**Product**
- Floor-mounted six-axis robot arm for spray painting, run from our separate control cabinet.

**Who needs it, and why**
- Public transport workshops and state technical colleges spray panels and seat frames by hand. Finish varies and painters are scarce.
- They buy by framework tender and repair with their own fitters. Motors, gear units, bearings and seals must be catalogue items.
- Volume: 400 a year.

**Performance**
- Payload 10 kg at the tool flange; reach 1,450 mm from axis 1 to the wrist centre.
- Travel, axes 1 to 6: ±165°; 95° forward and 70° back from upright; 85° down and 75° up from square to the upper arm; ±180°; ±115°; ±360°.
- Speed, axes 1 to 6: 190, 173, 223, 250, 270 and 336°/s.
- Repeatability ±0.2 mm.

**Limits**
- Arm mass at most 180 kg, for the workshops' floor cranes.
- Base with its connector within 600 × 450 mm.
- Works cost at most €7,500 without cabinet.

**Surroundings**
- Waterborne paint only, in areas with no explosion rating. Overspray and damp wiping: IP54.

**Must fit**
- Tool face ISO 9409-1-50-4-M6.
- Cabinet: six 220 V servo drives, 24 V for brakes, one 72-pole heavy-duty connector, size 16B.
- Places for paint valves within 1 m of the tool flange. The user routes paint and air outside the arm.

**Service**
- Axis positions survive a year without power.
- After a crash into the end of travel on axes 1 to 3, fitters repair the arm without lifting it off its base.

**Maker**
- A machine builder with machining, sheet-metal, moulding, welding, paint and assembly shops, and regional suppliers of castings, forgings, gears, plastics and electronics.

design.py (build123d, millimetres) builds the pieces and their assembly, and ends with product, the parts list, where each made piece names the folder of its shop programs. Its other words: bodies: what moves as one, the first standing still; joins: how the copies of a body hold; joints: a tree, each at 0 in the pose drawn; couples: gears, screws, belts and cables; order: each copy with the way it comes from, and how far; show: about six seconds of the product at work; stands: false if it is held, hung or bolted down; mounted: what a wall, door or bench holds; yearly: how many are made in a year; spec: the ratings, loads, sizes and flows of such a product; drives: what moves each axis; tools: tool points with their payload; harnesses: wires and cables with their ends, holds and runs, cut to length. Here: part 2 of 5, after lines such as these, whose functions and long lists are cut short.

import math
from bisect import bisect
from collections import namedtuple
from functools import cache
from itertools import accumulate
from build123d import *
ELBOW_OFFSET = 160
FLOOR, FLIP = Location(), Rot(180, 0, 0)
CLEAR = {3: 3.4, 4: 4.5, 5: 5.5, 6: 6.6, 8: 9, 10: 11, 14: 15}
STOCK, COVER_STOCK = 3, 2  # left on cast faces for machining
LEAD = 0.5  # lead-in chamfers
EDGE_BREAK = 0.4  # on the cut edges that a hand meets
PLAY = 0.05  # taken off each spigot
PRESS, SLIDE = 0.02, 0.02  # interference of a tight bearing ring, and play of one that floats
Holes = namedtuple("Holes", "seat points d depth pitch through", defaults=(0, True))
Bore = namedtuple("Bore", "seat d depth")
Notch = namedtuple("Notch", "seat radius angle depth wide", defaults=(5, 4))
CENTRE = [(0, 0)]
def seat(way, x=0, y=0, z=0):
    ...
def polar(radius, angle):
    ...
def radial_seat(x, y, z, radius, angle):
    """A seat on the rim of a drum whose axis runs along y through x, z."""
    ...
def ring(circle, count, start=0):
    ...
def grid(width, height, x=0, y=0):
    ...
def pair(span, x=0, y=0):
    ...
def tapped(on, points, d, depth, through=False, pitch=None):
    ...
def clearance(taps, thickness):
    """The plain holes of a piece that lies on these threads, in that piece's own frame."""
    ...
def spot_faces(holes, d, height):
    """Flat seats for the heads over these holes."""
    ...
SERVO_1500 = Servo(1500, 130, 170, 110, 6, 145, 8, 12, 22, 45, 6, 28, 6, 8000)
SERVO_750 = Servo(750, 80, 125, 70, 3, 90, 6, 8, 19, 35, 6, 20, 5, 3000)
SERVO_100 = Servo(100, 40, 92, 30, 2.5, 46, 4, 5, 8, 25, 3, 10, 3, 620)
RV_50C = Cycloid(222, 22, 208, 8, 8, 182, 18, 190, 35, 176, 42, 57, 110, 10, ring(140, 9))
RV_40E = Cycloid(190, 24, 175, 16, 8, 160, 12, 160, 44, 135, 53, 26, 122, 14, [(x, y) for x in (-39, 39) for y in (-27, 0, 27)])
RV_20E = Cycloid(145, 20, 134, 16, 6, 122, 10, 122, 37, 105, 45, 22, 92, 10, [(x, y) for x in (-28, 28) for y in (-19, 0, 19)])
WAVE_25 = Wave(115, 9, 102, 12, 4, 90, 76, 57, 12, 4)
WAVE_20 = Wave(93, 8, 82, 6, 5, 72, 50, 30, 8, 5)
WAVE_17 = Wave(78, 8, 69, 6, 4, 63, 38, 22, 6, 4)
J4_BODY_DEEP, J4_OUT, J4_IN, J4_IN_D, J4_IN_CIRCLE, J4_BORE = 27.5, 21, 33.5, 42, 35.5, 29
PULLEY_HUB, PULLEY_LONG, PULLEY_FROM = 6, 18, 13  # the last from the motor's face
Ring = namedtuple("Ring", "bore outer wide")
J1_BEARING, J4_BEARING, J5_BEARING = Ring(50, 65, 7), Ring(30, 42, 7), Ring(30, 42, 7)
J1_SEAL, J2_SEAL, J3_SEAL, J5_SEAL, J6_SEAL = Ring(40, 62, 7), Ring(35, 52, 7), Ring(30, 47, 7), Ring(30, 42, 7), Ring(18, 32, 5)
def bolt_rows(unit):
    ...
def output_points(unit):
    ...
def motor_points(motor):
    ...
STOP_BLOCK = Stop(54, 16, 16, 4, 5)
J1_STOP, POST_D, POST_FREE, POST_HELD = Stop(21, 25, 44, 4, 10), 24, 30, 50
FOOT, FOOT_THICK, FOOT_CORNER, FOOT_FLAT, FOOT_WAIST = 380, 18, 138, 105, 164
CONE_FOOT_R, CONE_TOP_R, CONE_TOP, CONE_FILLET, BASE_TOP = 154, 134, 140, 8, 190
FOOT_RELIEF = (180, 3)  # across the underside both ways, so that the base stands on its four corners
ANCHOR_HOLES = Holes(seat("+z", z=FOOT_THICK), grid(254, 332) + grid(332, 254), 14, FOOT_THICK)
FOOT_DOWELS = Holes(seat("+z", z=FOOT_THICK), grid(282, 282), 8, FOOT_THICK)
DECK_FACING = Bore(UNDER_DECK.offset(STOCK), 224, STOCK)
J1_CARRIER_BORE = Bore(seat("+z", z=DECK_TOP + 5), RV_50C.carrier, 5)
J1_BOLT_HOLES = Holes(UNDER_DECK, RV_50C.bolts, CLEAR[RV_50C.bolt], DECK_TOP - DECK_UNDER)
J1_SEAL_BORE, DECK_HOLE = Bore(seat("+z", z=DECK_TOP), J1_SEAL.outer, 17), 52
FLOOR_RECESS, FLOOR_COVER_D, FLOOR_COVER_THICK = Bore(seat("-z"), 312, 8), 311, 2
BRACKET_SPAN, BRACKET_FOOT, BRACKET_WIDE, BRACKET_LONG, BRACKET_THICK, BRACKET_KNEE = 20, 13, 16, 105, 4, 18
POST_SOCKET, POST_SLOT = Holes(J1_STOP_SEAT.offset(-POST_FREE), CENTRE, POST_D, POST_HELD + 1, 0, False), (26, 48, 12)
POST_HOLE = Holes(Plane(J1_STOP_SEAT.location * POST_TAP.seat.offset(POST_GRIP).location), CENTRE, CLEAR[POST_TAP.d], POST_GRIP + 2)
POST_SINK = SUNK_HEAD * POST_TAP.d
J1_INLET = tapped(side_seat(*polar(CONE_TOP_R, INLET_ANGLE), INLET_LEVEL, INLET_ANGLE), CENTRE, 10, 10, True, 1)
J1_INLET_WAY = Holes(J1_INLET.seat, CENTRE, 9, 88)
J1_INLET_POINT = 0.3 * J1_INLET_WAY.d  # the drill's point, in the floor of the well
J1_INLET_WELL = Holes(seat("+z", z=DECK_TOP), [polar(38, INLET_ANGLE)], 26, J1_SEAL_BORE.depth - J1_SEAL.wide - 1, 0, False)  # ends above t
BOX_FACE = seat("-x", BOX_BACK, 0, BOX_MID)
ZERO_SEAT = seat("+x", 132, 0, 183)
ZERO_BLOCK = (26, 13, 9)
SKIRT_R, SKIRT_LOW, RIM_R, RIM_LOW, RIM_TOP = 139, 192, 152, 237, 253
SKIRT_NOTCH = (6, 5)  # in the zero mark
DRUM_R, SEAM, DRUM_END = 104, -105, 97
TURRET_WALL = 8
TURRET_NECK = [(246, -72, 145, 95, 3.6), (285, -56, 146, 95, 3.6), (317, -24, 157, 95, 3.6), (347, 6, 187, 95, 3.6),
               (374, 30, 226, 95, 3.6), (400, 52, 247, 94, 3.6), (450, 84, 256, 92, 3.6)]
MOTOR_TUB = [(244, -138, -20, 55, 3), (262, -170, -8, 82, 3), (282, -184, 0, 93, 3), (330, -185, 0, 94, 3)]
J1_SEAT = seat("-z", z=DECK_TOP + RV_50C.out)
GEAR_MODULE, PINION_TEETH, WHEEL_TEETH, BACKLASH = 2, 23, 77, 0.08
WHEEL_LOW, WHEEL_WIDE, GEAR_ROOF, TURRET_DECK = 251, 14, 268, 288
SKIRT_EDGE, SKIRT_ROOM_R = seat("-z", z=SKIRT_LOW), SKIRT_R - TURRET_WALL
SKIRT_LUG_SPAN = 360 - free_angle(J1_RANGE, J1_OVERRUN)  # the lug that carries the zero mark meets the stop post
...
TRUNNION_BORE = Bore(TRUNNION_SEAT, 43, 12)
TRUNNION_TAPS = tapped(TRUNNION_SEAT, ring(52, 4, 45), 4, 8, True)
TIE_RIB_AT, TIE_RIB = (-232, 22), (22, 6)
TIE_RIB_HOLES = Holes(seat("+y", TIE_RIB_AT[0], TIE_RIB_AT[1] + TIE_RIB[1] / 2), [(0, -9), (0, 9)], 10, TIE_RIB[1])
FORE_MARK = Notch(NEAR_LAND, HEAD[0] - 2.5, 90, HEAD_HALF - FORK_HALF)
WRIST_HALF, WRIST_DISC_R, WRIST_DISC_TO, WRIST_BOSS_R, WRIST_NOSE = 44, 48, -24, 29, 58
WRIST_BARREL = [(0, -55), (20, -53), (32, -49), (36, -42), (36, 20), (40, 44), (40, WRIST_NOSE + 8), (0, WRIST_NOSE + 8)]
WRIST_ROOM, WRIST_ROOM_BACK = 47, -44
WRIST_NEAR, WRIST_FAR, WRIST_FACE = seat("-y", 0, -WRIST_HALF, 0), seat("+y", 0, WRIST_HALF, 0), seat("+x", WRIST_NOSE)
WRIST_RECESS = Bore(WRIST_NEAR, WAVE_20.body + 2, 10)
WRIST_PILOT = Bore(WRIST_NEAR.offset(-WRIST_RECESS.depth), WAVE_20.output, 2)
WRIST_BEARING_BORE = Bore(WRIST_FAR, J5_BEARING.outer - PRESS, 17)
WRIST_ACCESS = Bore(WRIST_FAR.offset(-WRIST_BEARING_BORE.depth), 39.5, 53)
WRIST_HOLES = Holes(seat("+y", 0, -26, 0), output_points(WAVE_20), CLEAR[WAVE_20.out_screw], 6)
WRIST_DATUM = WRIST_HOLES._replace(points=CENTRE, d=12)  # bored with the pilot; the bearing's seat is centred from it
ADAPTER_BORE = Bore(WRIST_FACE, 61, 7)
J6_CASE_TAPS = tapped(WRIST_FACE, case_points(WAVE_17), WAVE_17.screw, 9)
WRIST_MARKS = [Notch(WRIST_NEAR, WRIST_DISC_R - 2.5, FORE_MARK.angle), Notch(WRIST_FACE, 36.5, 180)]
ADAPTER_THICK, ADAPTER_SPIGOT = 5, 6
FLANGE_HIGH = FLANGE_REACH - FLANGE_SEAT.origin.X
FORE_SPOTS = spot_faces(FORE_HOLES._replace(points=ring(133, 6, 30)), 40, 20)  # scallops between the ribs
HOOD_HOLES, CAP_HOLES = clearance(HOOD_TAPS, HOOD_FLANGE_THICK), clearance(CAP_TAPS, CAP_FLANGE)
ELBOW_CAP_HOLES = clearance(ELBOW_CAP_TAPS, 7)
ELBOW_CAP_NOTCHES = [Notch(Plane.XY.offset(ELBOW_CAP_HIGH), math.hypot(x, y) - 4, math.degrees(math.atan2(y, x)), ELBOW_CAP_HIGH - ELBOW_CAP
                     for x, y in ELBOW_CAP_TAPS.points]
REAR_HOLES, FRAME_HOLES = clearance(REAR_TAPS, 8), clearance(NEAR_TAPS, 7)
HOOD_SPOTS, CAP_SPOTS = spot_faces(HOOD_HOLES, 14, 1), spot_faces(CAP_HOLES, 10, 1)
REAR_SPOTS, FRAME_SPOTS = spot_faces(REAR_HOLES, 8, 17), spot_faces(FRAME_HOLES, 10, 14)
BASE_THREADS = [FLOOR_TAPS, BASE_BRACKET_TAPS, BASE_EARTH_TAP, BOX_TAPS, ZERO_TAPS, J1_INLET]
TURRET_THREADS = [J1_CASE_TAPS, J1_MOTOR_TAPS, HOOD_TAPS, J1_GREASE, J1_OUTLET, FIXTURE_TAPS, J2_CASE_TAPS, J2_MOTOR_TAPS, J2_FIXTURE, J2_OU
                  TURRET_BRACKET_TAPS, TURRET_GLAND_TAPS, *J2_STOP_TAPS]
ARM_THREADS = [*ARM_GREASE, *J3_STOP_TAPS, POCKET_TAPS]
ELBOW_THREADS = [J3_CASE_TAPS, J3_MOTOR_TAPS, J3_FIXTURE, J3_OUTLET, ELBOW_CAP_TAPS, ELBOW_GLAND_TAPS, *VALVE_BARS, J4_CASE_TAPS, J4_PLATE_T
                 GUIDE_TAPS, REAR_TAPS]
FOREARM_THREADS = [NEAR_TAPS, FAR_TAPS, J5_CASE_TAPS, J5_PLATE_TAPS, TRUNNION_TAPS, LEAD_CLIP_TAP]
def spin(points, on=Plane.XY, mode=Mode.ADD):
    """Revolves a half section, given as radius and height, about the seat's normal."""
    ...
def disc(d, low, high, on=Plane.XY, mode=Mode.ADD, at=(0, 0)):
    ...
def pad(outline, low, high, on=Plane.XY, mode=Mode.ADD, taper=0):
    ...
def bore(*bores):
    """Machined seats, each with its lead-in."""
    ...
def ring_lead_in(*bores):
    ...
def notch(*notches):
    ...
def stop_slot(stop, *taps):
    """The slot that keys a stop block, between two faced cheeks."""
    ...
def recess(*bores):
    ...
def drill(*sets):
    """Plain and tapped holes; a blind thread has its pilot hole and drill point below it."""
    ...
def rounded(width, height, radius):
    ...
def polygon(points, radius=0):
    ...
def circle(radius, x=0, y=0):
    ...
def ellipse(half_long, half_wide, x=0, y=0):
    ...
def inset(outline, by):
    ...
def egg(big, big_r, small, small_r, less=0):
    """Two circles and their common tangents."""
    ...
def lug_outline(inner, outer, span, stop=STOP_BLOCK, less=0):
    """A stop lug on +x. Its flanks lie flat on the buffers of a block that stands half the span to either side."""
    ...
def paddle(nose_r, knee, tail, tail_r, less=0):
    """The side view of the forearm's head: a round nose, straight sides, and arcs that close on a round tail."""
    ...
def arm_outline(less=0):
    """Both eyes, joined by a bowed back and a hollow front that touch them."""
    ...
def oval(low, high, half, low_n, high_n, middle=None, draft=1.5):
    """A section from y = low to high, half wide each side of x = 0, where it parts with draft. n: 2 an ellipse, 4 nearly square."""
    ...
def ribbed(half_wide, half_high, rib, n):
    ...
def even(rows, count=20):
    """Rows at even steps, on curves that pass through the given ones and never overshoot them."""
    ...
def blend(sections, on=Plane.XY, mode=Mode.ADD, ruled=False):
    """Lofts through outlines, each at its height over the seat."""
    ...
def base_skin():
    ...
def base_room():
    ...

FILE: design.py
def make_base():
    with BuildPart() as base:
        add(base_skin())
        add(base_room(), mode=Mode.SUBTRACT)
        for face in (seat("-z"), seat("+z", z=BASE_TOP), BOX_FACE):
            disc(2 * FOOT, 0, 20, face, Mode.SUBTRACT)
        pad(polygon(grid(60, 2 * ZERO_BLOCK[1], 0, ZERO_BLOCK[1] / 2)), 0, 5, ZERO_SEAT, Mode.SUBTRACT)
        recess(DECK_FACING)
        bore(FLOOR_RECESS, J1_CARRIER_BORE, J1_SEAL_BORE)
        for turn in (0, 90):
            pad(Rot(0, 0, turn) * polygon(grid(FOOT, FOOT_RELIEF[0])), 0, FOOT_RELIEF[1], mode=Mode.SUBTRACT)
        pad(rounded(*POST_SLOT), 0, POST_FREE, POST_SOCKET.seat, Mode.SUBTRACT)
        drill(ANCHOR_HOLES, FOOT_DOWELS, J1_BOLT_HOLES, J1_INLET_WELL, J1_INLET_WAY, POST_SOCKET, POST_HOLE, *BASE_THREADS)
        spin([(0, -J1_INLET_POINT), (J1_INLET_WAY.d / 2, 0), (0, 0)], J1_INLET.seat.offset(-J1_INLET_WAY.depth), Mode.SUBTRACT)
        spin([(0, -POST_SINK / 2), (POST_SINK / 2 + 1, 1), (0, 1)], POST_HOLE.seat, Mode.SUBTRACT)
    return base.part


def drum(radius, start, end, axis):
    """A drum that narrows by its draft both ways from the parting."""
    slope, crest = math.tan(math.radians(1.5)), radius + 1
    spin([(0, start), (crest + start * slope, start), (crest, 0), (crest - end * slope, end), (0, end)], axis)


def gable(on, half):
    """Trims what stands over a level seat to its stock, with draft both ways from the parting at y = 0."""
    roof = polygon([(-half, -half), (half, -half), (half, 2), (0, 2 + half / 50), (-half, 2)])
    pad(roof, -half, half, seat("+x", *on.origin), Mode.INTERSECT)


def motor_pad(motor, on):
    """The raised seat of a motor on its bulkhead, kept out of the core."""
    pad(rounded(motor.frame - 2, motor.frame - 2, motor.frame // 8), -MOTOR_PAD - 1, STOCK, on, Mode.SUBTRACT)


def label_pad(on, long, high):
    """A pad on the turret's near side, with a ridge along its top and bottom."""
    ridges = [(Pos(0, side * (high / 2 - 2)) * rounded(long - 1, 3, 1), 2) for side in (1, -1)]
    for outline, top in [(rounded(long, high, 1), 0), *ridges]:
        deep = 2 * top or 30
        face = Pos(0, -top, 0) * on.location
        add(Solid.make_loft([(face * outline).outer_wire(), (Pos(0, deep, 0) * face * inset(outline, -deep / 30)).outer_wire()], True))


UPRIGHT = Plane((0, 0, 0), x_dir=(0, -1, 0), z_dir=(0, 0, 1))  # sections of the turret: their y is forward


@cache
def turret_skin():
    with BuildPart() as skin:
        spin([(0, SKIRT_LOW - 8), (SKIRT_R, SKIRT_LOW - 8), (SKIRT_R, RIM_LOW - 2), (RIM_R, RIM_LOW), (RIM_R, RIM_TOP - 2),
              (RIM_R - 2, RIM_TOP), (0, RIM_TOP + 14)])
        pad((lug_outline(SKIRT_ROOM_R, RIM_R + 1, SKIRT_LUG_SPAN, J1_STOP) & circle(RIM_R)).face(), SKIRT_LOW - 8, RIM_LOW)
        pad(polygon([(SKIRT_R - 2, -15), (SKIRT_R + 2, -10), (SKIRT_R + 2, 10), (SKIRT_R - 2, 15)]), SKIRT_LOW - 8, RIM_LOW)  # root of the lug
        disc(2 * RIM_R, 0, 20, RIM_FLAT, Mode.SUBTRACT)
        blend([(z, oval(back, front, half, n, n)) for z, back, front, half, n in even(TURRET_NECK)], UPRIGHT)
        with BuildPart():
            blend([(z, oval(back, front, half, n, n)) for z, back, front, half, n in even(MOTOR_TUB, 12)], UPRIGHT)
            gable(HOOD_LAND, 110)
        drum(DRUM_R, SEAM - STOCK, DRUM_END + STOCK, J2_AXIS)
        tail = polygon(CAP_TAIL, 14)
        blend([(0, inset(tail, -3)), (DRUM_END + STOCK, inset(tail, -1))], J2_AXIS, ruled=True)
        spin([(0, TURRET_GLAND.origin.Y), (GLAND_D / 2 + 4, TURRET_GLAND.origin.Y), (GLAND_D / 2 + 1, STOCK), (0, STOCK)], TURRET_GLAND)
        blend([(-GUSSET_THICK, polygon(GUSSET, 6)), (0, inset(polygon(GUSSET, 6), 1.5))], GUSSET_FACE, ruled=True)
        for label in LABEL_PADS:
            label_pad(*label)
        spin([(0, -12), (8, -12), (6.5, 0), (4, 0), (3, -4), (0, -4)], TURRET_PIP)
        for taps in J2_STOP_TAPS:
            pad(rounded(50, STOP_PAD_WIDE, 4), -8, STOP_BLOCK.sunk + 2, taps.seat)
    return skin.part


def feed_ribs(radius, wide, deep, angles):
    """Outlines of the ribs inside a drum, through which the ring under its cap is fed as it freezes."""
    return [Rot(0, 0, 180 - angle) * Pos(radius, 0) * rounded(2 * deep, wide, 4) for angle in angles]


@cache
def turret_room():
    wall = TURRET_WALL
    with BuildPart() as room:
        rows = [(z + 6, back + 1.6 * wall, front - wall, half - wall, n) for z, back, front, half, n in TURRET_NECK]
        blend([(z, oval(back, front, half, n, n)) for z, back, front, half, n in even(rows)], UPRIGHT)
        disc(44, -60, 10, TURRET_GLAND)
        disc(CABLE_WINDOW_D, -30, 10, CAP_LAND, at=CABLE_WINDOW)
        for x, y in CAP_TAPS.points[4:]:  # bosses that close the holes of the cap's lower screws
            spin([(0, -20), (8, -20), (9, 0), (0, 0)], seat("+y", *CAP_LAND.from_local_coords((x, y))), Mode.SUBTRACT)
        disc(RV_50C.spigot + 8, SKIRT_LOW, TURRET_DECK + 2, mode=Mode.SUBTRACT)  # roof of the gear room
        disc(2 * DRUM_R - 4, SEAM, J2_MOTOR.origin.Y - MOTOR_PAD, J2_AXIS, Mode.SUBTRACT)  # bulkhead of the drum
        spin([(0, J2_MOTOR.origin.Y - MOTOR_PAD), (DRUM_R - wall - 1, J2_MOTOR.origin.Y - MOTOR_PAD), (DRUM_R - wall - 1, DRUM_END - 32),
              (DRUM_R - 17, DRUM_END - 20), (DRUM_R - 17, DRUM_END + 10), (0, DRUM_END + 10)], J2_AXIS)
        pad(polygon(TAIL_ROOM, 5), wall, DRUM_END - TAIL_FLOOR, J2_AXIS)
        for rib in feed_ribs(DRUM_R, *DRUM_RIBS):
            pad(rib, J2_MOTOR.origin.Y - MOTOR_PAD - 1, DRUM_END - 18, J2_AXIS, Mode.SUBTRACT)
        motor_pad(SERVO_1500, J2_MOTOR)
        with BuildPart():  # grease room behind the reducer, wider beyond the ring of threads
            cored = RV_40E.spigot / 2 - STOCK
            spin([(0, 10), (cored, 10), (cored, -28), (DRUM_R - 12, -32), (DRUM_R - 12, -J2_CHAMBER - 5), (48, -J2_CHAMBER - 5), (40, -J2_CHAMBER),
                  (0, -J2_CHAMBER)], J2_SEAT)
            for taps in J2_STOP_TAPS:
                pad(rounded(70, 20, 4), -25, 0, taps.seat, Mode.SUBTRACT)
        disc(J2_SEAL.outer - 8, -90, 0, J2_SEAT)
        pad(rounded(MOTOR_WELL, MOTOR_WELL, MOTOR_WELL_R), STOCK, 50, J1_MOTOR)
        pad(rounded(128, 21, 8), 0, 56, seat("+x", -56, 0, TURRET_DECK + 16))  # way of the J1 motor's wires
        spin([(0, SKIRT_LOW - 12), (SKIRT_ROOM_R, SKIRT_LOW - 12), (SKIRT_ROOM_R, SKIRT_ROOF),
              (RV_50C.flange / 2 + 2, SKIRT_ROOF), (RV_50C.flange / 2 + 1, J1_SEAT.origin.Z - STOCK),
              (RV_50C.spigot / 2 - STOCK, J1_SEAT.origin.Z - STOCK), (RV_50C.spigot / 2 - STOCK, RIM_LOW + 4), (84, GEAR_ROOF),
              (SLEEVE_BORE.d / 2 - 4, GEAR_ROOF), (SLEEVE_BORE.d / 2 - 4, TURRET_DECK + 8), (0, TURRET_DECK + 8)])
        pad(lug_outline(SKIRT_RIB_R, SKIRT_R, SKIRT_LUG_SPAN, J1_STOP), SKIRT_LOW + 1, SKIRT_ROOF, mode=Mode.SUBTRACT)
        disc(60, -58, 0, J1_MOTOR)  # room of the pinion
        spin([(0, -30), (36, -30), (SERVO_1500.pilot / 2 - STOCK, -16), (SERVO_1500.pilot / 2 - STOCK, 10), (0, 10)], J1_MOTOR)
    return room.part


def hood_pocket(less=0):
    return rounded(HOOD_FLANGE[0] + 2 - 2 * less, HOOD_FLANGE[1] + 2 - 2 * less, HOOD_FLANGE_R + 1 - less)


def make_turret():
    with BuildPart() as turret:
        add(turret_skin())
        add(turret_room(), mode=Mode.SUBTRACT)
        disc(2 * RIM_R + 4, 0, 20, SKIRT_EDGE, Mode.SUBTRACT)
        pad(egg((SKIRT_R, 0), SKIRT_NOTCH[0] / 2, (RIM_R, 0), SKIRT_NOTCH[0] / 2), -SKIRT_NOTCH[1], 0, SKIRT_EDGE, Mode.SUBTRACT)
        disc(2 * DRUM_R + 4, 0, 10, J2_SEAT, Mode.SUBTRACT)
        pad(polygon(grid(270, 260, 25, -20)), 0, 10, CAP_LAND, Mode.SUBTRACT)
        disc(GLAND_D + 10, 0, 10, TURRET_GLAND, Mode.SUBTRACT)
        pad(hood_pocket(), 0, 60, HOOD_LAND, Mode.SUBTRACT)
        pad(polygon(grid(150, 220, -27)), 0, 20, HOOD_LAND, Mode.SUBTRACT)
        pad(rounded(MOTOR_WELL - 4, MOTOR_WELL - 4, MOTOR_WELL_R - 2), 0, STOCK, J1_MOTOR, Mode.SUBTRACT)
        stop_slot(STOP_BLOCK, *J2_STOP_TAPS)
        notch(TURRET_MARK)
        recess(J1_FACING, J1_RING_SEAT, J2_FACING)
        bore(J1_SPIGOT_BORE, J1_BEARING_BORE, SLEEVE_BORE, J1_PILOT_BORE, J2_SPIGOT_BORE, J2_SEAL_BORE, J2_PILOT_BORE)
        ring_lead_in(J1_SPIGOT_BORE, J2_SPIGOT_BORE)
        drill(*J1_GREASE_WAYS, FIXTURE_HOLES, *TURRET_THREADS)
    return turret.part


def arm_scoop(more=0):
    """What is hollowed out of the arm's inner side between the eyes, seen from the front."""
    curve = [Vector(y - more, z) for y, z in ARM_SCOOP]
    corners = [curve[-1], curve[-1] + Vector(20 + more, 3), curve[0] + Vector(20 + more, -3), curve[0]]
    return Face(Wire([Edge.make_spline(curve), *(Edge.make_line(a, b) for a, b in zip(corners, corners[1:]))]))


def arm_lug(mode=Mode.ADD):
    """The lug that meets the shoulder's stop blocks, and its root on the eye."""
    on = Plane((0, ARM_INNER, 0), x_dir=radial_seat(0, 0, 0, 0, ARM_LUG_ANGLE).z_dir, z_dir=J2_EYE.z_dir)
    blend([(y, lug_outline(ARM_LUG_IN, ARM_LUG_OUT, ARM_LUG_SPAN, less=y / 60)) for y in (0, ARM_LUG_LONG)], on, mode, ruled=True)
    blend([(y, lug_outline(LOWER_EYE_R - 4, r, ARM_LUG_SPAN)) for y, r in ((-38, LOWER_EYE_R + 3), (-20, ARM_LUG_OUT), (0, ARM_LUG_OUT))], on, mode, ruled=True)


@cache
def arm_hollow():
    with BuildPart() as hollow:
        pad(arm_scoop(), -170, 110, Plane.YZ)
        arm_lug(Mode.SUBTRACT)
    return hollow.part

@cache
def arm_skin():
    with BuildPart() as skin:
        blend([(-ARM_INNER, arm_outline()), (-ARM_EDGE, arm_outline(ARM_DRAFT)), (-ARM_EDGE + 4, arm_outline(ARM_DRAFT + 2)),
               (-ARM_FACE, arm_outline(ARM_BEVEL))], Plane.XZ, ruled=True)
        face = Plane.XZ.offset(-ARM_FACE)
        for x, z in ARM_BOSSES:
            r = ARM_BOSS_D / 2
            spin([(0, -1), (r + 1, -1), (r - 2, 2), (r - 5, 2), (r - 7, 0.5), (0, 0.5)], seat("-y", x, ARM_FACE, z))
        with BuildSketch(face):
            with BuildLine():
                ThreePointArc(*ARM_FLUTE[:3])
                ThreePointArc(*ARM_FLUTE[2:], ARM_FLUTE[0])
            make_face()
        extrude(amount=-2, mode=Mode.SUBTRACT)
        for eye, radius in ((J2_EYE, LOWER_EYE_R), (J3_EYE, UPPER_EYE_R)):
            spin([(0, -2), (radius - 0.5, -2), (radius - 1, STOCK), (0, STOCK)], eye)
        arm_lug()
        for taps in J3_STOP_TAPS:
            boss = taps.seat.offset(-3)
            pad(rounded(STOP_PAD_WIDE + 2, 20, 4), 0, 43, Plane((boss.origin.X, ARM_INNER, boss.origin.Z), x_dir=boss.y_dir, z_dir=(0, -1, 0)), taper=1)
    return skin.part


@cache
def arm_room():
    with BuildPart() as room:
        blend([(-ARM_INNER + ARM_WALL + 1, arm_outline(ARM_WALL)), (-ARM_EDGE - 4, arm_outline(ARM_DRAFT + ARM_WALL)),
               (-ARM_FACE - ARM_WALL, arm_outline(ARM_BEVEL + 3))], Plane.XZ, ruled=True)
        pad(arm_scoop(ARM_WALL), -200, 200, Plane.YZ, Mode.SUBTRACT)
        arm_lug(Mode.SUBTRACT)
        for at in CORE_WINDOWS:
            disc(CORE_WINDOW_D, -ARM_INNER, -ARM_EDGE - ARM_WALL, Plane.XZ, at=at)
        for pocket, floor in zip((LOWER_POCKET, UPPER_POCKET), CAST_FLOORS):
            blend([(-floor, egg(*pocket, 5)), (4 - floor, egg(*pocket, 1.5)), (2 - ARM_FACE, egg(*pocket))], Plane.XZ, ruled=True)
        for eye, shroud, floor in zip((J2_EYE, J3_EYE), (J2_SHROUD, J3_SHROUD), CAST_FLOORS):
            (_, wide), (step, _), (_, narrow), (deep, _) = shroud
            top = floor - eye.origin.Y
            spin([(0, 0), (wide + 6, 0), (wide + 6, -step - 6), (narrow + HUB_CONE[0], -deep - HUB_CONE[1]), (narrow - 9, top), (0, top)], eye, Mode.SUBTRACT)
            spin([(0, 10), (wide - STOCK, 10), (wide - STOCK, -step), (narrow, -step), (narrow, -deep), (0, -deep)], eye)
        for land in [*(Pos(x, 0) * rounded(*BOLT_LAND) for x in bolt_rows(RV_40E)), circle(9, *ARM_GREASE[0].points[0])]:
            pad(land, -BOLT_LAND_HIGH - 1, LOWER_FACING.depth, LOWER_FLOOR, Mode.SUBTRACT, 10)
    return room.part


def make_upper_arm():
    with BuildPart() as arm:
        add(arm_skin())
        add(arm_hollow(), mode=Mode.SUBTRACT)
        add(arm_room(), mode=Mode.SUBTRACT)
        for eye, radius in ((J2_EYE, LOWER_EYE_R), (J3_EYE, UPPER_EYE_R)):
            disc(2 * radius + 4, 0, 12, eye, Mode.SUBTRACT)
        stop_slot(STOP_BLOCK, *J3_STOP_TAPS)
        notch(*ARM_MARKS)
        recess(LOWER_FACING, UPPER_FACING, *SHROUD_BORES)
        bore(J2_CARRIER_BORE, J3_CARRIER_BORE)
        drill(J2_BOLT_HOLES, J3_BOLT_HOLES, *CLAMP_HOLES, *SHROUD_HOLES, ARM_DIMPLE, POCKET_SPOTS, *ARM_THREADS)
    return arm.part


def elbow_sections(rows):
    return [(x, oval(keel, ELBOW_OFFSET + r, r, n, 2, ELBOW_OFFSET)) for x, keel, r, n in even(rows, 26)]


@cache
def elbow_skin():
    with BuildPart() as skin:
        blend(elbow_sections(ELBOW_BODY), Plane.YZ)
        drum(ELBOW_DRUM_R, SEAM - STOCK, ELBOW_DRUM_END + STOCK, J3_AXIS)
        blend([(z, oval(-10, front, 32, 2, 2)) for z, front in even(ELBOW_WEB, 12)], UPRIGHT)
        with BuildPart():  # boss of the gland
            blend([(-60, ellipse(87, 62, 30, 3)), (STOCK, ellipse(61, 50, 13))], ELBOW_GLAND, ruled=True)
            split(bisect_by=ELBOW_FACET, keep=Keep.BOTTOM)
        spin(ELBOW_BAND, seat("+y", *ELBOW_BAND_AT))
        lug = Plane(J3_SEAT.origin, x_dir=radial_seat(0, 0, 0, 0, ELBOW_LUG_ANGLE).z_dir, z_dir=J3_AXIS.z_dir)
        blend([(2, lug_outline(*ELBOW_LUG, less=0.2)), (74, lug_outline(*ELBOW_LUG, less=-1))], lug, ruled=True)
        for bar in VALVE_BARS:
            with BuildPart():
                top = Plane(bar.seat.origin, x_dir=UPRIGHT.x_dir, z_dir=UPRIGHT.z_dir)
                blend([(-40, oval(-8, 8, 34, 4, 4)), (5, oval(-5, 5, 32, 4, 4))], top, ruled=True)
                for x, y in bar.points:
                    spin([(0, -40), (VALVE_BOSS_D / 2 + 1, -40), (VALVE_BOSS_D / 2, 5), (0, 5)], seat("+z", *bar.seat.from_local_coords((x, y))))
                gable(bar.seat, 50)
    return skin.part


@cache
def elbow_room():
    with BuildPart() as room:
        blend(elbow_sections(ELBOW_ROOM), Plane.YZ)
        blend([(-50, ellipse(66, 52, 19, 2)), (-16, ellipse(49, 45, 12))], ELBOW_GLAND, ruled=True)
        disc(GLAND_BOSS + 2, -20, 10, ELBOW_GLAND)
        with BuildPart(mode=Mode.SUBTRACT):  # bulkhead of the J4 belt drive
            disc(400, -BULKHEAD_THICK, 2, BULKHEAD)
            disc(J4_BEARING.outer - 5, -20, 5, BULKHEAD, Mode.SUBTRACT)
            pad(rounded(MOTOR_WINDOW, MOTOR_WINDOW, 6), -20, 5, J4_MOTOR_SEAT, Mode.SUBTRACT)
            disc(WIRE_WINDOW_D, -20, 5, BULKHEAD, Mode.SUBTRACT, LEAD_WINDOW)
            pad(Pos(0, 21.5 - TIE_TONGUE_DOWN) * rounded(40, 40, 12), -20, 5, BULKHEAD, Mode.SUBTRACT)
        floor = J3_MOTOR.origin.Y - MOTOR_PAD
        disc(2 * ELBOW_DRUM_R - 8, SEAM, floor, J3_AXIS, Mode.SUBTRACT)
        spin([(0, floor), (ELBOW_DRUM_R - 8, floor), (ELBOW_DRUM_R - 8, ELBOW_DRUM_END - 26), (63, ELBOW_DRUM_END - 16),
              (63, ELBOW_DRUM_END + 10), (0, ELBOW_DRUM_END + 10)], J3_AXIS)
        for rib in feed_ribs(ELBOW_DRUM_R, *ELBOW_RIBS):
            pad(rib, floor - 1, ELBOW_DRUM_END - 14, J3_AXIS, Mode.SUBTRACT)
        motor_pad(SERVO_750, J3_MOTOR)
        pad(Pos(0, -TIE_TONGUE_DOWN - 8) * rounded(120, 20, 2), -BULKHEAD_THICK, 2, BULKHEAD, Mode.SUBTRACT)  # sill of the bulkhead
        pad(Pos(0, -TIE_TONGUE_DOWN) * rounded(*TIE_TONGUE[:2], 2), 0, TIE_TONGUE[2], BULKHEAD, Mode.SUBTRACT)
        disc(RV_20E.spigot - 2 * STOCK, -J3_CHAMBER, 10, J3_SEAT)
        disc(J3_SEAL.outer - 8, -70, 0, J3_SEAT)
        disc(J4_MOUTH.d - 2 * STOCK - 2, STOCK, 30, J4_SEAT)
        disc(WAVE_25.body - 2 * STOCK, -25, 10, J4_SEAT)
    return room.part


def make_elbow_housing():
    with BuildPart() as housing:
        add(elbow_skin())
        add(elbow_room(), mode=Mode.SUBTRACT)
        for face, d in ((J3_SEAT, 170), (ELBOW_CAP_LAND, 2 * ELBOW_DRUM_R), (J4_NOSE, 150), (REAR_LAND, 300)):
            disc(d, 0, 15, face, Mode.SUBTRACT)
        pad(egg(*GLAND_FACING), 0, 15, ELBOW_GLAND, Mode.SUBTRACT)
        for bar in VALVE_BARS:
            pad(polygon(grid(20, 100)), 0, 6, bar.seat, Mode.SUBTRACT)
        pad(rounded(*PLATE_RECESS, PLATE_RECESS_R), 0, 3, J4_MOTOR_SEAT, Mode.SUBTRACT)
        recess(J3_FACING)
        bore(J3_SPIGOT_BORE, J3_SEAL_BORE, J3_PILOT_BORE, J4_MOUTH, J4_BODY_BORE, J4_BEARING_BORE)
        ring_lead_in(J3_SPIGOT_BORE)
        notch(*ELBOW_MARKS)
        drill(GUIDE_SPOTS, *ELBOW_THREADS)
    return housing.part


@cache
def forearm_skin():
    with BuildPart() as skin:
        pad(paddle(*HEAD), -HEAD_HALF - 6, HEAD_HALF + 6, Plane.XZ)
        blend([(x, ribbed(*sizes)) for x, *sizes in even(FORE_NECK, 28)], Plane.YZ)
        spin([(0, 8), (FORE_FLANGE_R, 8), (FORE_FLANGE_R, 2 - FORE_FLANGE_THICK), (FORE_FLANGE_R - 2, -FORE_FLANGE_THICK),
              (0, -FORE_FLANGE_THICK - 16)], FORE_FACE)
    return skin.part


@cache
def forearm_room():
    with BuildPart() as room:
        pad(paddle(*HEAD_POCKET), -HEAD_HALF - 10, HEAD_HALF + 10, Plane.XZ)
        pad(polygon([(x - 9, z) for x, z in THROAT] + [(70, 60), (70, -60)]), -CHEEK_FLOOR, CHEEK_FLOOR, Plane.XZ, Mode.SUBTRACT)
        pad(polygon(grid(600, 200)), FORK_HALF, CHEEK_FLOOR, Plane.XZ, Mode.SUBTRACT)  # wall that carries the J5 motor
        pad(rounded(MOTOR_WINDOW, MOTOR_WINDOW - 2, 6), -12, 5, J5_MOTOR_SEAT)
        disc(NECK_BORE, FORE_ROOT - 12, HEAD[2], Plane.YZ)
        blend([(x, ellipse(wide, high)) for x, wide, high in NECK_FLARE], Plane.YZ, ruled=True)
        with BuildPart(mode=Mode.SUBTRACT):  # rib that the harness is tied to
            pad(Pos(*TIE_RIB_AT) * rounded(*TIE_RIB, 2), -60, 60)
            drill(TIE_RIB_HOLES)
        disc(WAVE_20.body - 2 * STOCK, -12, 5, J5_SEAT)
        disc(TRUNNION_BORE.d - 2 * STOCK, -12, 5, TRUNNION_SEAT)
        with BuildPart():  # gap of the fork, between cheeks with rounded edges
            pad(polygon(THROAT + [(70, 70), (70, -70)], 2), -FORK_CORED - CHEEK_EDGE, FORK_CORED + CHEEK_EDGE, Plane.XZ)
            with BuildPart(mode=Mode.SUBTRACT) as cheeks:
                for low in (FORK_CORED, -HEAD_HALF):
                    pad(egg((0, 0), HEAD[0] + 0.3, (HEAD[1], 0), HEAD[0] + 0.3), low, low + HEAD_HALF - FORK_CORED, Plane.XZ)
                fillet(cheeks.edges().filter_by(Axis.Y, reverse=True), CHEEK_EDGE)
            for on, d, stock in FORK_LANDS:
                foot = FORK_HALF - FORK_CORED - stock
                spin([(0, foot), (d / 2, foot), (d / 2 - 3, 0), (0, 0)], on, Mode.SUBTRACT)
    return room.part


def make_forearm():
    with BuildPart() as forearm:
        add(forearm_skin())
        add(forearm_room(), mode=Mode.SUBTRACT)
        for face in (NEAR_LAND, FAR_LAND, FORE_FACE):
            disc(500, 0, 15, face, Mode.SUBTRACT)
        pad(rounded(*J5_PLATE_RECESS, PLATE_RECESS_R), 0, 14, J5_MOTOR_SEAT, Mode.SUBTRACT)
        recess(J5_FACING, TRUNNION_FACING, *FORK_LANDS)
        bore(FORE_SPIGOT_BORE, J5_BODY_BORE, TRUNNION_BORE)
        notch(FORE_MARK)
        drill(FORE_HOLES, FORE_SPOTS, FORE_DOWEL, *FOREARM_THREADS)
    return forearm.part


@cache
def wrist_skin():
    with BuildPart() as skin:
        spin(WRIST_BARREL, Plane.YZ)
        spin([(0, -WRIST_HALF - 6), (WRIST_DISC_R, -WRIST_HALF - 6), (WRIST_DISC_R, WRIST_DISC_TO - 4), (WRIST_DISC_R - 3, WRIST_DISC_TO),
              (WRIST_BOSS_R + 9, WRIST_DISC_TO + 3), (WRIST_BOSS_R + 2, 20), (WRIST_BOSS_R, 32), (WRIST_BOSS_R, WRIST_HALF + 6),
              (0, WRIST_HALF + 6)], seat("+y"))
    return skin.part


@cache
def wrist_room():
    with BuildPart() as room:
        pad(rounded(WRIST_ROOM, WRIST_ROOM, 10), WRIST_ROOM_BACK, WRIST_NOSE + 12, Plane.YZ)
        disc(WRIST_ACCESS.d - 5, -30, 10, WRIST_FAR)
    return room.part


def make_wrist_body():
    with BuildPart() as body:
        add(wrist_skin())
        add(wrist_room(), mode=Mode.SUBTRACT)
        for face in (WRIST_NEAR, WRIST_FAR, WRIST_FACE):
            disc(120, 0, 15, face, Mode.SUBTRACT)
        bore(WRIST_RECESS, WRIST_PILOT, WRIST_BEARING_BORE, ADAPTER_BORE)
        recess(WRIST_ACCESS)
        notch(*WRIST_MARKS)
        drill(WRIST_HOLES, WRIST_DATUM, J6_CASE_TAPS)
    return body.part


# ================================================================ cast covers
@cache
def hood_casting():
    def walls(less):
        return [(z, rounded(HOOD_WIDE - 2 * by, HOOD_WIDE - 2 * by, HOOD_R - by)) for z, by in
                ((-COVER_STOCK, less), (HOOD_SHOULDER - less / 2, less + 2.3), (HOOD_HIGH - less, less / 2 + HOOD_INSET))]

    with BuildPart() as hood:
        pad(rounded(*HOOD_FLANGE, HOOD_FLANGE_R), -COVER_STOCK, HOOD_FLANGE_THICK + 1, taper=2)
        blend(walls(0), ruled=True)
        blend(walls(COVER_WALL), mode=Mode.SUBTRACT, ruled=True)
    return hood.part


def faced_cover(casting, *holes, notches=()):
    with BuildPart() as cover:
        add(casting)
        split(bisect_by=Plane.XY)
        drill(*holes)
        notch(*notches)
    return cover.part


def make_motor_hood():
    return faced_cover(hood_casting(), HOOD_HOLES, HOOD_SPOTS)


@cache
def shoulder_cap_casting():
    tail = polygon(CAP_TAIL, 14)
    with BuildPart() as cap:
        spin([(0, -COVER_STOCK), (CAP_R, -COVER_STOCK), (CAP_R - 2, CAP_HIGH - 3), (CAP_R - 5, CAP_HIGH), (0, CAP_HIGH)])
        blend([(-COVER_STOCK, tail), (CAP_HIGH, inset(tail, 2))], ruled=True)
        with BuildPart(mode=Mode.SUBTRACT):
            spin([(0, -COVER_STOCK), (CAP_R - 5, -COVER_STOCK), (CAP_R - 7, CAP_HIGH - COVER_WALL), (0, CAP_HIGH - COVER_WALL)])
            blend([(-COVER_STOCK, inset(tail, 5)), (CAP_HIGH - COVER_WALL, inset(tail, 7))], ruled=True)
            for x, y in CAP_TAPS.points:
                spin([(0, -COVER_STOCK), (10.5, -COVER_STOCK), (12.5, CAP_HIGH), (0, CAP_HIGH)], seat("+z", x, y), Mode.SUBTRACT)
        for (x, y), angle in zip(CAP_TAPS.points, CAP_GROOVES):  # grooves down to the screws
            blend([(z, egg((0, 0), r, polar(15, angle), r)) for z, r in ((CAP_FLANGE + 1, 6), (CAP_HIGH + 1, 7))], seat("+z", x, y), Mode.SUBTRACT, True)
    return cap.part


def make_shoulder_cap():
    return faced_cover(shoulder_cap_casting(), CAP_HOLES, CAP_SPOTS)


@cache
def elbow_cap_casting():
    r, top = ELBOW_CAP_R, ELBOW_CAP_HIGH
    with BuildPart() as cap:
        spin([(r - 13, -COVER_STOCK), (r, -COVER_STOCK), (r - 0.5, 9), (r - 9, top), (0, top), (0, top - COVER_WALL), (r - 16, top - COVER_WALL)])
    return cap.part


def make_elbow_cap():
    return faced_cover(elbow_cap_casting(), ELBOW_CAP_HOLES, notches=ELBOW_CAP_NOTCHES)


def rear_outline(less=0):
    keel, radius, n = REAR_COVER
    return oval(keel + less, radius - less, radius - less, n, 2, 0, 0)


@cache
def rear_cover_casting():
    top = REAR_COVER_HIGH + REAR_CROWN
    with BuildPart() as cover:
        blend([(-COVER_STOCK, rear_outline()), (14, rear_outline(0.6)), (REAR_COVER_HIGH, rear_outline(10)), (top, rear_outline(26))], ruled=True)
        blend([(-COVER_STOCK, rear_outline(12)), (REAR_COVER_HIGH - 3, rear_outline(13)), (top - COVER_WALL, rear_outline(28))], mode=Mode.SUBTRACT, ruled=True)
    return cover.part


def make_rear_cover():
    return faced_cover(rear_cover_casting(), REAR_HOLES, REAR_SPOTS)


@cache
def cover_frame_casting():
    with BuildPart() as frame:
        blend([(-COVER_STOCK, paddle(*HEAD)), (6, paddle(*HEAD, 0.5)), (FRAME_HIGH, paddle(*FRAME_TOP))], ruled=True)
        blend([(-COVER_STOCK, paddle(*HEAD_POCKET, 1)), (5, paddle(*HEAD_POCKET, 2)), (15, paddle(*FRAME_WINDOW)), (FRAME_HIGH, paddle(*FRAME_WINDOW, 0.3))],
              mode=Mode.SUBTRACT, ruled=True)
    return frame.part


def make_cover_frame():
    with BuildPart() as frame:
        add(faced_cover(cover_frame_casting(), FRAME_HOLES, FRAME_SPOTS))
        pad(paddle(*PANEL), FRAME_HIGH - PANEL_THICK, FRAME_HIGH, mode=Mode.SUBTRACT)
    return frame.part


# ================================================================ turned and milled pieces
def turned(section, *holes, notches=()):
    with BuildPart() as piece:
        spin(section)
        drill(*holes)
        notch(*notches)
    return piece.part


def keyway(motor, low, high):
    pad(polygon(grid(keyway_top(motor), motor.key, keyway_top(motor) / 2)), low, high, mode=Mode.SUBTRACT)


def keyway_top(motor):
    return key_top(motor) + 0.3


def key_top(motor):
    return motor.shaft / 2 + 0.4 * motor.key


def spur_outline(teeth):
    """Involute teeth of 20 degrees, with a gap on +x."""
    pitch_r = GEAR_MODULE * teeth / 2
    base_r, root_r, tip_r = pitch_r * math.cos(math.radians(20)), pitch_r - 1.25 * GEAR_MODULE, pitch_r + GEAR_MODULE

    def unwound(r):
        angle = math.acos(min(base_r / r, 1))
        return math.degrees(math.tan(angle) - angle)

    half = 90 / teeth - math.degrees(BACKLASH / 2 / pitch_r) + unwound(pitch_r)
    radii = [root_r + (tip_r - root_r) * k / 6 for k in range(7)]
    edges = []
    for k in range(teeth):
        at = 360 * (k + 0.5) / teeth
        up, down = ([Vector(polar(r, at + side * (half - unwound(r)))) for r in radii] for side in (-1, 1))
        edges += [Edge.make_spline(up), Edge.make_three_point_arc(up[-1], polar(tip_r, at), down[-1]), Edge.make_spline(down[::-1]),
                  Edge.make_line(down[0], up[0].rotate(Axis.Z, 360 / teeth))]
    return Face(Wire(edges))


def tip_radius(teeth):
    return GEAR_MODULE * (teeth + 2) / 2


PINION_LONG, PINION_HUB_R, PINION_FACE = 39, 18, (7, 25)
PINION_SECTION = [(11, LEAD), (11 + LEAD, 0), (PINION_HUB_R, 0), (PINION_HUB_R, PINION_FACE[0]), (tip_radius(PINION_TEETH), PINION_FACE[0]),
                  (tip_radius(PINION_TEETH), PINION_FACE[1]), (PINION_HUB_R, PINION_FACE[1]), (PINION_HUB_R, PINION_LONG),
                  (11 + LEAD, PINION_LONG), (11, PINION_LONG - LEAD)]
WHEEL_BORE_R, WHEEL_WEB = 28, 7
WHEEL_SECTION = [(WHEEL_BORE_R, LEAD), (WHEEL_BORE_R + LEAD, 0), (tip_radius(WHEEL_TEETH), 0), (tip_radius(WHEEL_TEETH), WHEEL_WIDE),
                 (66, WHEEL_WIDE), (62, WHEEL_WEB), (WHEEL_BORE_R, WHEEL_WEB)]
WHEEL_TAPS = tapped(Plane.XY, ring(73, 6), 5, 6, True)
WHEEL_HOLES = clearance(WHEEL_TAPS, WHEEL_WEB)


def make_j1_pinion():
    with BuildPart() as pinion:
        spin([(min(r, PINION_HUB_R), z) for r, z in PINION_SECTION if z not in PINION_FACE])
        pad(spur_outline(PINION_TEETH) - circle(PINION_HUB_R), *PINION_FACE)
        keyway(SERVO_1500, 0, PINION_LONG)
    return pinion.part


def make_j1_wheel():
    rim = 70
    with BuildPart() as wheel:
        spin([(min(r, rim), z) for r, z in WHEEL_SECTION])
        drill(WHEEL_HOLES)
        pad(spur_outline(WHEEL_TEETH) - circle(rim), 0, WHEEL_WIDE)
    return wheel.part


# The sleeve turns with the turret: its head is pressed in there, and sealed with retaining compound. Its foot passes the seal in the base's deck
SLEEVE_R, SLEEVE_IN, SLEEVE_LONG, SLEEVE_FLANGE = (J1_SEAL.bore - PLAY) / 2, 17, 144, 8
SLEEVE_HEAD_R, SLEEVE_FOOT = (SLEEVE_BORE.d + 0.05) / 2, Bore(seat("-z"), 38, 14)
SLEEVE_FOOT_R, SLEEVE_STEP = (SLEEVE_FOOT.d - PLAY) / 2, SLEEVE_FOOT.depth - SLEEVE_LONG

SLEEVE_SECTION = [(SLEEVE_IN, LEAD - SLEEVE_LONG), (SLEEVE_IN + LEAD, -SLEEVE_LONG), (SLEEVE_FOOT_R - LEAD, -SLEEVE_LONG), (SLEEVE_FOOT_R, LEAD - SLEEVE_LONG),
                  (SLEEVE_FOOT_R, SLEEVE_STEP), (SLEEVE_R, SLEEVE_STEP + 3), (SLEEVE_R, 0), (SLEEVE_HEAD_R, 0), (SLEEVE_HEAD_R, SLEEVE_FLANGE - LEAD),
                  (SLEEVE_HEAD_R - LEAD, SLEEVE_FLANGE), (SLEEVE_IN + 1, SLEEVE_FLANGE), (SLEEVE_IN, SLEEVE_FLANGE - 1)]


def make_j1_sleeve():
    return turned(SLEEVE_SECTION)


# A slit hub is clamped on the sleeve's foot. Its tie bracket takes the inner end of the J1 coil round with the turret
COIL_HUB, COIL_HUB_THICK, COIL_HUB_SLIT = (50, 74, 5), SLEEVE_FOOT.depth, 4
COIL_HUB_JAW = (COIL_HUB[0] - COIL_HUB_SLIT) / 2
COIL_HUB_HOLE = Holes(seat("+x", COIL_HUB[0] / 2, -26, COIL_HUB_THICK / 2), CENTRE, CLEAR[6], COIL_HUB_JAW)
COIL_HUB_TAP = tapped(seat("-x", *COIL_HUB_HOLE.seat.offset(-COIL_HUB[0]).origin), CENTRE, 6, COIL_HUB_JAW, True)
COIL_BRACKET_TAPS = tapped(seat("+z", 0, 29, COIL_HUB_THICK), pair(BRACKET_SPAN), 5, COIL_HUB_THICK, True)


def make_coil_hub():
    with BuildPart() as hub:
        pad(rounded(*COIL_HUB), 0, COIL_HUB_THICK)
        bore(SLEEVE_FOOT)
        pad(polygon(grid(COIL_HUB_SLIT, COIL_HUB[1], 0, -COIL_HUB[1] / 2)), 0, COIL_HUB_THICK, mode=Mode.SUBTRACT)
        drill(COIL_HUB_HOLE, COIL_HUB_TAP, COIL_BRACKET_TAPS)
    return hub.part


# A bell-mouthed bush in each end of the sleeve keeps the wires off the steel
BUSH_IN, BUSH_R, BUSH_LONG, BUSH_LIP = 15, SLEEVE_IN + 0.04, 12, 4
BUSH_SECTION = [(BUSH_IN + 3, BUSH_LIP), (BUSH_IN + 1, BUSH_LIP - 1.5), (BUSH_IN, 0), (BUSH_IN, 3 - BUSH_LONG), (BUSH_IN + 1, -BUSH_LONG),
                (BUSH_R - 0.3, -BUSH_LONG), (BUSH_R, 1 - BUSH_LONG), (BUSH_R, 0), (SLEEVE_IN + 2, 0), (SLEEVE_IN + 2, BUSH_LIP)]


def make_sleeve_bush():
    return turned(BUSH_SECTION)


GLAND_SECTION = [(0, 0), (GLAND_D / 2, 0), (GLAND_D / 2, GLAND_THICK - LEAD), (GLAND_D / 2 - LEAD, GLAND_THICK), (GLAND_BOSS / 2 + 1, GLAND_THICK),
                 (GLAND_BOSS / 2, GLAND_THICK + 1), (GLAND_BOSS / 2, GLAND_HIGH - 1), (GLAND_BOSS / 2 - 1, GLAND_HIGH), (0, GLAND_HIGH)]
GLAND_HOLES = clearance(TURRET_GLAND_TAPS, GLAND_THICK)
GLAND_TAP = tapped(Plane.XY.offset(GLAND_HIGH), CENTRE, GLAND_THREAD, GLAND_HIGH, True, 1.5)  # M32 x 1.5 conduit thread


def make_gland_flange():
    return turned(GLAND_SECTION, GLAND_HOLES, GLAND_TAP)


COLLAR_PILOT, COLLAR_TOP = J4_OUT - J4_MOUTH.depth - 1, COLLAR_THICK + 4
COLLAR_SECTION = [(TUBE_D / 2 + 0.05, 4), (20, 4), (20, COLLAR_PILOT), (WAVE_25.output / 2, COLLAR_PILOT), (WAVE_25.output / 2, LEAD),
                  (WAVE_25.output / 2 + LEAD, 0), (COLLAR_D / 2 - EDGE_BREAK, 0), (COLLAR_D / 2, EDGE_BREAK),
                  (COLLAR_D / 2, COLLAR_THICK - EDGE_BREAK), (COLLAR_D / 2 - EDGE_BREAK, COLLAR_THICK), ((COLLAR_SPIGOT - PLAY) / 2, COLLAR_THICK),
                  ((COLLAR_SPIGOT - PLAY) / 2, COLLAR_TOP - LEAD), (COLLAR_SPIGOT / 2 - LEAD, COLLAR_TOP), (TUBE_D / 2 + 0.05, COLLAR_TOP)]
COLLAR_HOLES = Holes(Plane.XY.offset(9), output_points(WAVE_25), CLEAR[4], 9)
COLLAR_SPOTS = spot_faces(COLLAR_HOLES, 8, COLLAR_TOP - 9)


def make_j4_collar():
    return turned(COLLAR_SECTION, COLLAR_HOLES, COLLAR_SPOTS, COLLAR_TAPS, COLLAR_DOWEL, notches=[COLLAR_MARK])


J4_SHAFT_SEAT = seat("-x", J4_SEAT.origin.X - J4_IN, 0, ELBOW_OFFSET)
J4_SHOULDER = J4_SHAFT_SEAT.origin.X - BULKHEAD.origin.X - J4_BEARING.wide
J4_PULLEY_END = J4_SHOULDER + J4_BEARING.wide + PULLEY_FROM + PULLEY_LONG
J4_SHAFT_LONG = J4_PULLEY_END + 4
J4_SHAFT_R, J4_SHAFT_IN, J4_JOURNAL_R = (J4_BEARING.bore - SLIDE) / 2, TUBE_D / 2 + 1, (J4_BEARING.bore + PRESS / 2) / 2
J4_KEY = namedtuple("Keyed", "shaft shaft_long key key_long")(J4_BEARING.bore, J4_PULLEY_END, 3, 14)  # small, as the shaft is hollow
CIRCLIP, CIRCLIP_GROOVE = Ring(28.6, 35, 1.5), 1.6  # DIN 471 for a shaft of 30
J4_WAIST_R, J4_SHOULDER_R = 14.5, 16  # the waist clears the heads of the flange's screws
J4_SHAFT_SECTION = [(J4_SHAFT_IN, 0), (J4_IN_D / 2, 0), (J4_IN_D / 2, -2.5), (J4_IN_D / 2 + LEAD, -3), (23.5, -3), (23.5, 4), (J4_WAIST_R, 4),
                    (J4_WAIST_R, J4_SHOULDER - 10), (J4_SHOULDER_R, J4_SHOULDER - 4), (J4_SHOULDER_R, J4_SHOULDER),
                    (J4_JOURNAL_R, J4_SHOULDER), (J4_JOURNAL_R, J4_SHOULDER + J4_BEARING.wide), (J4_SHAFT_R, J4_SHOULDER + J4_BEARING.wide + 1),
                    (J4_SHAFT_R, J4_SHAFT_LONG - 1), (J4_SHAFT_R - LEAD, J4_SHAFT_LONG), (J4_SHAFT_IN + LEAD, J4_SHAFT_LONG), (J4_SHAFT_IN, J4_SHAFT_LONG - LEAD)]
J4_INPUT_TAPS = tapped(seat("-z", z=-J4_IN), ring(J4_IN_CIRCLE, 6), 3, 5, True)
J4_SHAFT_HOLES = clearance(J4_INPUT_TAPS, 4)


def make_j4_shaft():
    with BuildPart() as shaft:
        spin(J4_SHAFT_SECTION)
        drill(J4_SHAFT_HOLES)
        add(FLIP * key_seat(J4_KEY).location * make_key(J4_KEY), mode=Mode.SUBTRACT)
        pad((circle(CIRCLIP.outer / 2) - circle(CIRCLIP.bore / 2)).face(), J4_PULLEY_END, J4_PULLEY_END + CIRCLIP_GROOVE, mode=Mode.SUBTRACT)
    return shaft.part


SPACER_SECTION = [(J4_SHAFT_R + 0.1, 0), (16.8, 0), (16.8, PULLEY_FROM), (J4_SHAFT_R + 0.1, PULLEY_FROM)]


def make_j4_spacer():
    return turned(SPACER_SECTION)


def make_j4_cable_tube():
    with BuildPart() as tube:
        disc(TUBE_D, 0, TUBE_LONG)
        disc(TUBE_D - 2 * TUBE_WALL, 0, TUBE_LONG, mode=Mode.SUBTRACT)
    return tube.part


# The tube turns with the forearm, 1 clear of the J4 shaft. Its free end runs in this guide, which stands still behind the pulley
GUIDE_D, GUIDE_THICK, GUIDE_HUB, GUIDE_SOCKET = 68, 7, 3, 3
GUIDE_R, GUIDE_LIP = TUBE_D / 2 + 0.15, TUBE_D / 2 - TUBE_WALL - 0.2
GUIDE_SECTION = [(GUIDE_LIP + 4, GUIDE_THICK), (GUIDE_LIP + 1.2, GUIDE_THICK - 1.2), (GUIDE_LIP, GUIDE_SOCKET + 1), (GUIDE_LIP, GUIDE_SOCKET),
                 (GUIDE_R, GUIDE_SOCKET), (GUIDE_R, LEAD - GUIDE_HUB), (GUIDE_R + LEAD, -GUIDE_HUB), (15, -GUIDE_HUB), (15, 0), (GUIDE_D / 2, 0),
                 (GUIDE_D / 2, GUIDE_THICK)]
GUIDE_HOLES = clearance(GUIDE_TAPS, GUIDE_THICK)


def make_tube_guide():
    return turned(GUIDE_SECTION, GUIDE_HOLES)


# A bell-mouthed bush covers the tube's front edge. Its flange is shut in between the collar's spigot and the forearm
TUBE_BUSH_D, TUBE_BUSH_FLANGE, TUBE_BUSH_HUB, TUBE_BUSH_HIGH = 70, 2.8, 18, 11
TUBE_BUSH_SECTION = [(GUIDE_LIP + 5, TUBE_BUSH_HIGH), (GUIDE_LIP + 2.4, TUBE_BUSH_HIGH - 0.8), (GUIDE_LIP + 0.6, TUBE_BUSH_HIGH - 2.6),
                     (GUIDE_LIP, TUBE_BUSH_HIGH - 5), (GUIDE_LIP, TUBE_PROUD + LEAD), (GUIDE_R, TUBE_PROUD + LEAD), (GUIDE_R, LEAD), (GUIDE_R + LEAD, 0),
                     (TUBE_BUSH_D / 2, 0), (TUBE_BUSH_D / 2, TUBE_BUSH_FLANGE), (TUBE_BUSH_HUB, TUBE_BUSH_FLANGE), (TUBE_BUSH_HUB, TUBE_BUSH_HIGH)]


def make_tube_bush():
    return turned(TUBE_BUSH_SECTION)


TRUNNION_R, TRUNNION_LONG, TRUNNION_FLANGE = (J5_BEARING.bore - SLIDE) / 2, 24, 4
TRUNNION_SECTION = [(11.5, 1 - TRUNNION_LONG), (12.5, -TRUNNION_LONG), (TRUNNION_R - 0.6, -TRUNNION_LONG), (TRUNNION_R, 1.5 - TRUNNION_LONG),
                    (TRUNNION_R, -7.5), (TRUNNION_BORE.d / 2 - LEAD, -7.5), ((TRUNNION_BORE.d - PLAY) / 2, -7), ((TRUNNION_BORE.d - PLAY) / 2, 0),
                    (30, 0), (30, TRUNNION_FLANGE), (13.5, TRUNNION_FLANGE), (11.5, TRUNNION_FLANGE - 2)]
TRUNNION_HOLES = clearance(TRUNNION_TAPS, TRUNNION_FLANGE)


def make_j5_trunnion():
    return turned(TRUNNION_SECTION, TRUNNION_HOLES)


# The J6 leads pass the trunnion untwisted, in a tube that turns with the wrist. Its bore passes their Micro-Fit plugs,
# and its flange is bonded in under the outer ring of the J5 bearing
LEAD_TUBE, LEAD_TUBE_RIM, LEAD_RELIEF = Ring(18, 21.5, 38), 2, Ring(22, 38, 1)  # the relief clears the trunnion and the inner ring
LEAD_TUBE_IN, LEAD_TUBE_R, LEAD_FLANGE_R = LEAD_TUBE.bore / 2, (LEAD_TUBE.outer - PLAY) / 2, (WRIST_BEARING_BORE.d - PLAY) / 2
LEAD_TUBE_SECTION = [(LEAD_TUBE_IN, LEAD_TUBE.wide), (LEAD_TUBE_R - LEAD, LEAD_TUBE.wide), (LEAD_TUBE_R, LEAD_TUBE.wide - LEAD),
                     (LEAD_TUBE_R, LEAD_TUBE_RIM), (LEAD_FLANGE_R, LEAD_TUBE_RIM), (LEAD_FLANGE_R, 0), (19.5, 0), (19.5, -1.5),
                     (LEAD_TUBE_IN + 1, -1.5), (LEAD_TUBE_IN, -0.5)]


def make_lead_tube():
    with BuildPart() as tube:
        spin(LEAD_TUBE_SECTION)
        pad((circle(LEAD_RELIEF.outer / 2) - circle(LEAD_RELIEF.bore / 2)).face(), LEAD_TUBE_RIM - LEAD_RELIEF.wide, LEAD_TUBE_RIM, mode=Mode.SUBTRACT)
    return tube.part


# The hub on the tube's end carries the clip in which the coil of the leads begins
HUB_R, HUB_SOCKET, HUB_LIP = 21, 7, 2
HUB_SECTION = [(LEAD_TUBE_IN + 2, HUB_LIP), (LEAD_TUBE_IN + 0.6, HUB_LIP - 0.6), (LEAD_TUBE_IN, 0), (LEAD_TUBE.outer / 2, 0),
               (LEAD_TUBE.outer / 2, LEAD - HUB_SOCKET), (LEAD_TUBE.outer / 2 + LEAD, -HUB_SOCKET), (HUB_R - LEAD, -HUB_SOCKET), (HUB_R, LEAD - HUB_SOCKET),
               (HUB_R, HUB_LIP)]
HUB_CLIP_TAP = tapped(Plane.XY.offset(HUB_LIP), [(16, 0)], 4, HUB_LIP + HUB_SOCKET, True)
HUB_SET_TAP = tapped(seat("-x", -HUB_R, 0, -3), CENTRE, 3, HUB_R - LEAD_TUBE.outer / 2 + 0.3, True)


def make_lead_hub():
    return turned(HUB_SECTION, HUB_CLIP_TAP, HUB_SET_TAP)


J6_PILOT_R, J6_PILOT_FLOOR = 28, 2.5
J6_SEAL_AT = J6_PILOT_FLOOR - J6_SEAL.wide  # its lip runs on the wave generator's hub
ADAPTER_SECTION = [(SERVO_100.pilot / 2, LEAD - ADAPTER_SPIGOT), (SERVO_100.pilot / 2 + LEAD, -ADAPTER_SPIGOT),
                   (ADAPTER_BORE.d / 2 - LEAD, -ADAPTER_SPIGOT), ((ADAPTER_BORE.d - PLAY) / 2, LEAD - ADAPTER_SPIGOT), ((ADAPTER_BORE.d - PLAY) / 2, 0),
                   (WAVE_17.flange / 2, 0), (WAVE_17.flange / 2, ADAPTER_THICK), (J6_PILOT_R + LEAD, ADAPTER_THICK),
                   (J6_PILOT_R, ADAPTER_THICK - LEAD), (J6_PILOT_R, J6_PILOT_FLOOR), (J6_SEAL.outer / 2 + LEAD, J6_PILOT_FLOOR),
                   (J6_SEAL.outer / 2, J6_PILOT_FLOOR - LEAD), (J6_SEAL.outer / 2, J6_SEAL_AT), (SERVO_100.pilot / 2, J6_SEAL_AT)]
ADAPTER_HOLES = clearance(J6_CASE_TAPS, ADAPTER_THICK)
ADAPTER_TAPS = tapped(Plane.XY.offset(J6_PILOT_FLOOR), motor_points(SERVO_100), SERVO_100.screw, ADAPTER_SPIGOT + J6_PILOT_FLOOR, True)
ADAPTER_MARK = WRIST_MARKS[1]._replace(seat=ADAPTER_HOLES.seat, depth=ADAPTER_THICK)


def make_j6_adapter():
    return turned(ADAPTER_SECTION, ADAPTER_HOLES, ADAPTER_TAPS, notches=[ADAPTER_MARK])


# The tool face follows ISO 9409-1-50-4-M6.
TOOL_D, TOOL_RECESS, TOOL_CIRCLE, TOOL_THICK, TOOL_NECK_R, TOOL_FLOOR = 63, 31.5, 50, 12, 21.5, 5
TOOL_SECTION = [(0, 0), (WAVE_17.output / 2, 0), (WAVE_17.output / 2, -1.5), (WAVE_17.output / 2 + LEAD, -2), (TOOL_NECK_R, -2),
                (TOOL_NECK_R, FLANGE_HIGH - TOOL_THICK), (TOOL_D / 2 - EDGE_BREAK, FLANGE_HIGH - TOOL_THICK),
                (TOOL_D / 2, FLANGE_HIGH - TOOL_THICK + EDGE_BREAK), (TOOL_D / 2, FLANGE_HIGH - 1),
                (TOOL_D / 2 - 1, FLANGE_HIGH), (TOOL_RECESS / 2 + LEAD, FLANGE_HIGH), (TOOL_RECESS / 2, FLANGE_HIGH - LEAD),
                (TOOL_RECESS / 2, TOOL_FLOOR), (0, TOOL_FLOOR)]
TOOL_HOLES = Holes(Plane.XY.offset(TOOL_FLOOR), output_points(WAVE_17), CLEAR[4], TOOL_FLOOR)
TOOL_TAPS = tapped(Plane.XY.offset(FLANGE_HIGH), ring(TOOL_CIRCLE, 4, 45), 6, TOOL_THICK, True)
TOOL_DOWEL = Holes(TOOL_TAPS.seat, ring(TOOL_CIRCLE, 1, 90), 6, TOOL_THICK)
TOOL_MARK = Notch(TOOL_TAPS.seat, TOOL_D / 2 - 2.5, ADAPTER_MARK.angle, TOOL_THICK)


def make_tool_flange():
    return turned(TOOL_SECTION, TOOL_HOLES, TOOL_TAPS, TOOL_DOWEL, notches=[TOOL_MARK])


def plate(outline, thickness, *holes):
    with BuildPart() as piece:
        pad(outline, 0, thickness)
        drill(*holes)
    return piece.part


STOP_HOLES = clearance(J2_STOP_TAPS[0], STOP_BLOCK.high)
POST_R, POST_END, POST_BAR, POST_HEAD_LOW = (POST_D - PLAY) / 2, -POST_FREE - POST_HELD, 34, -2
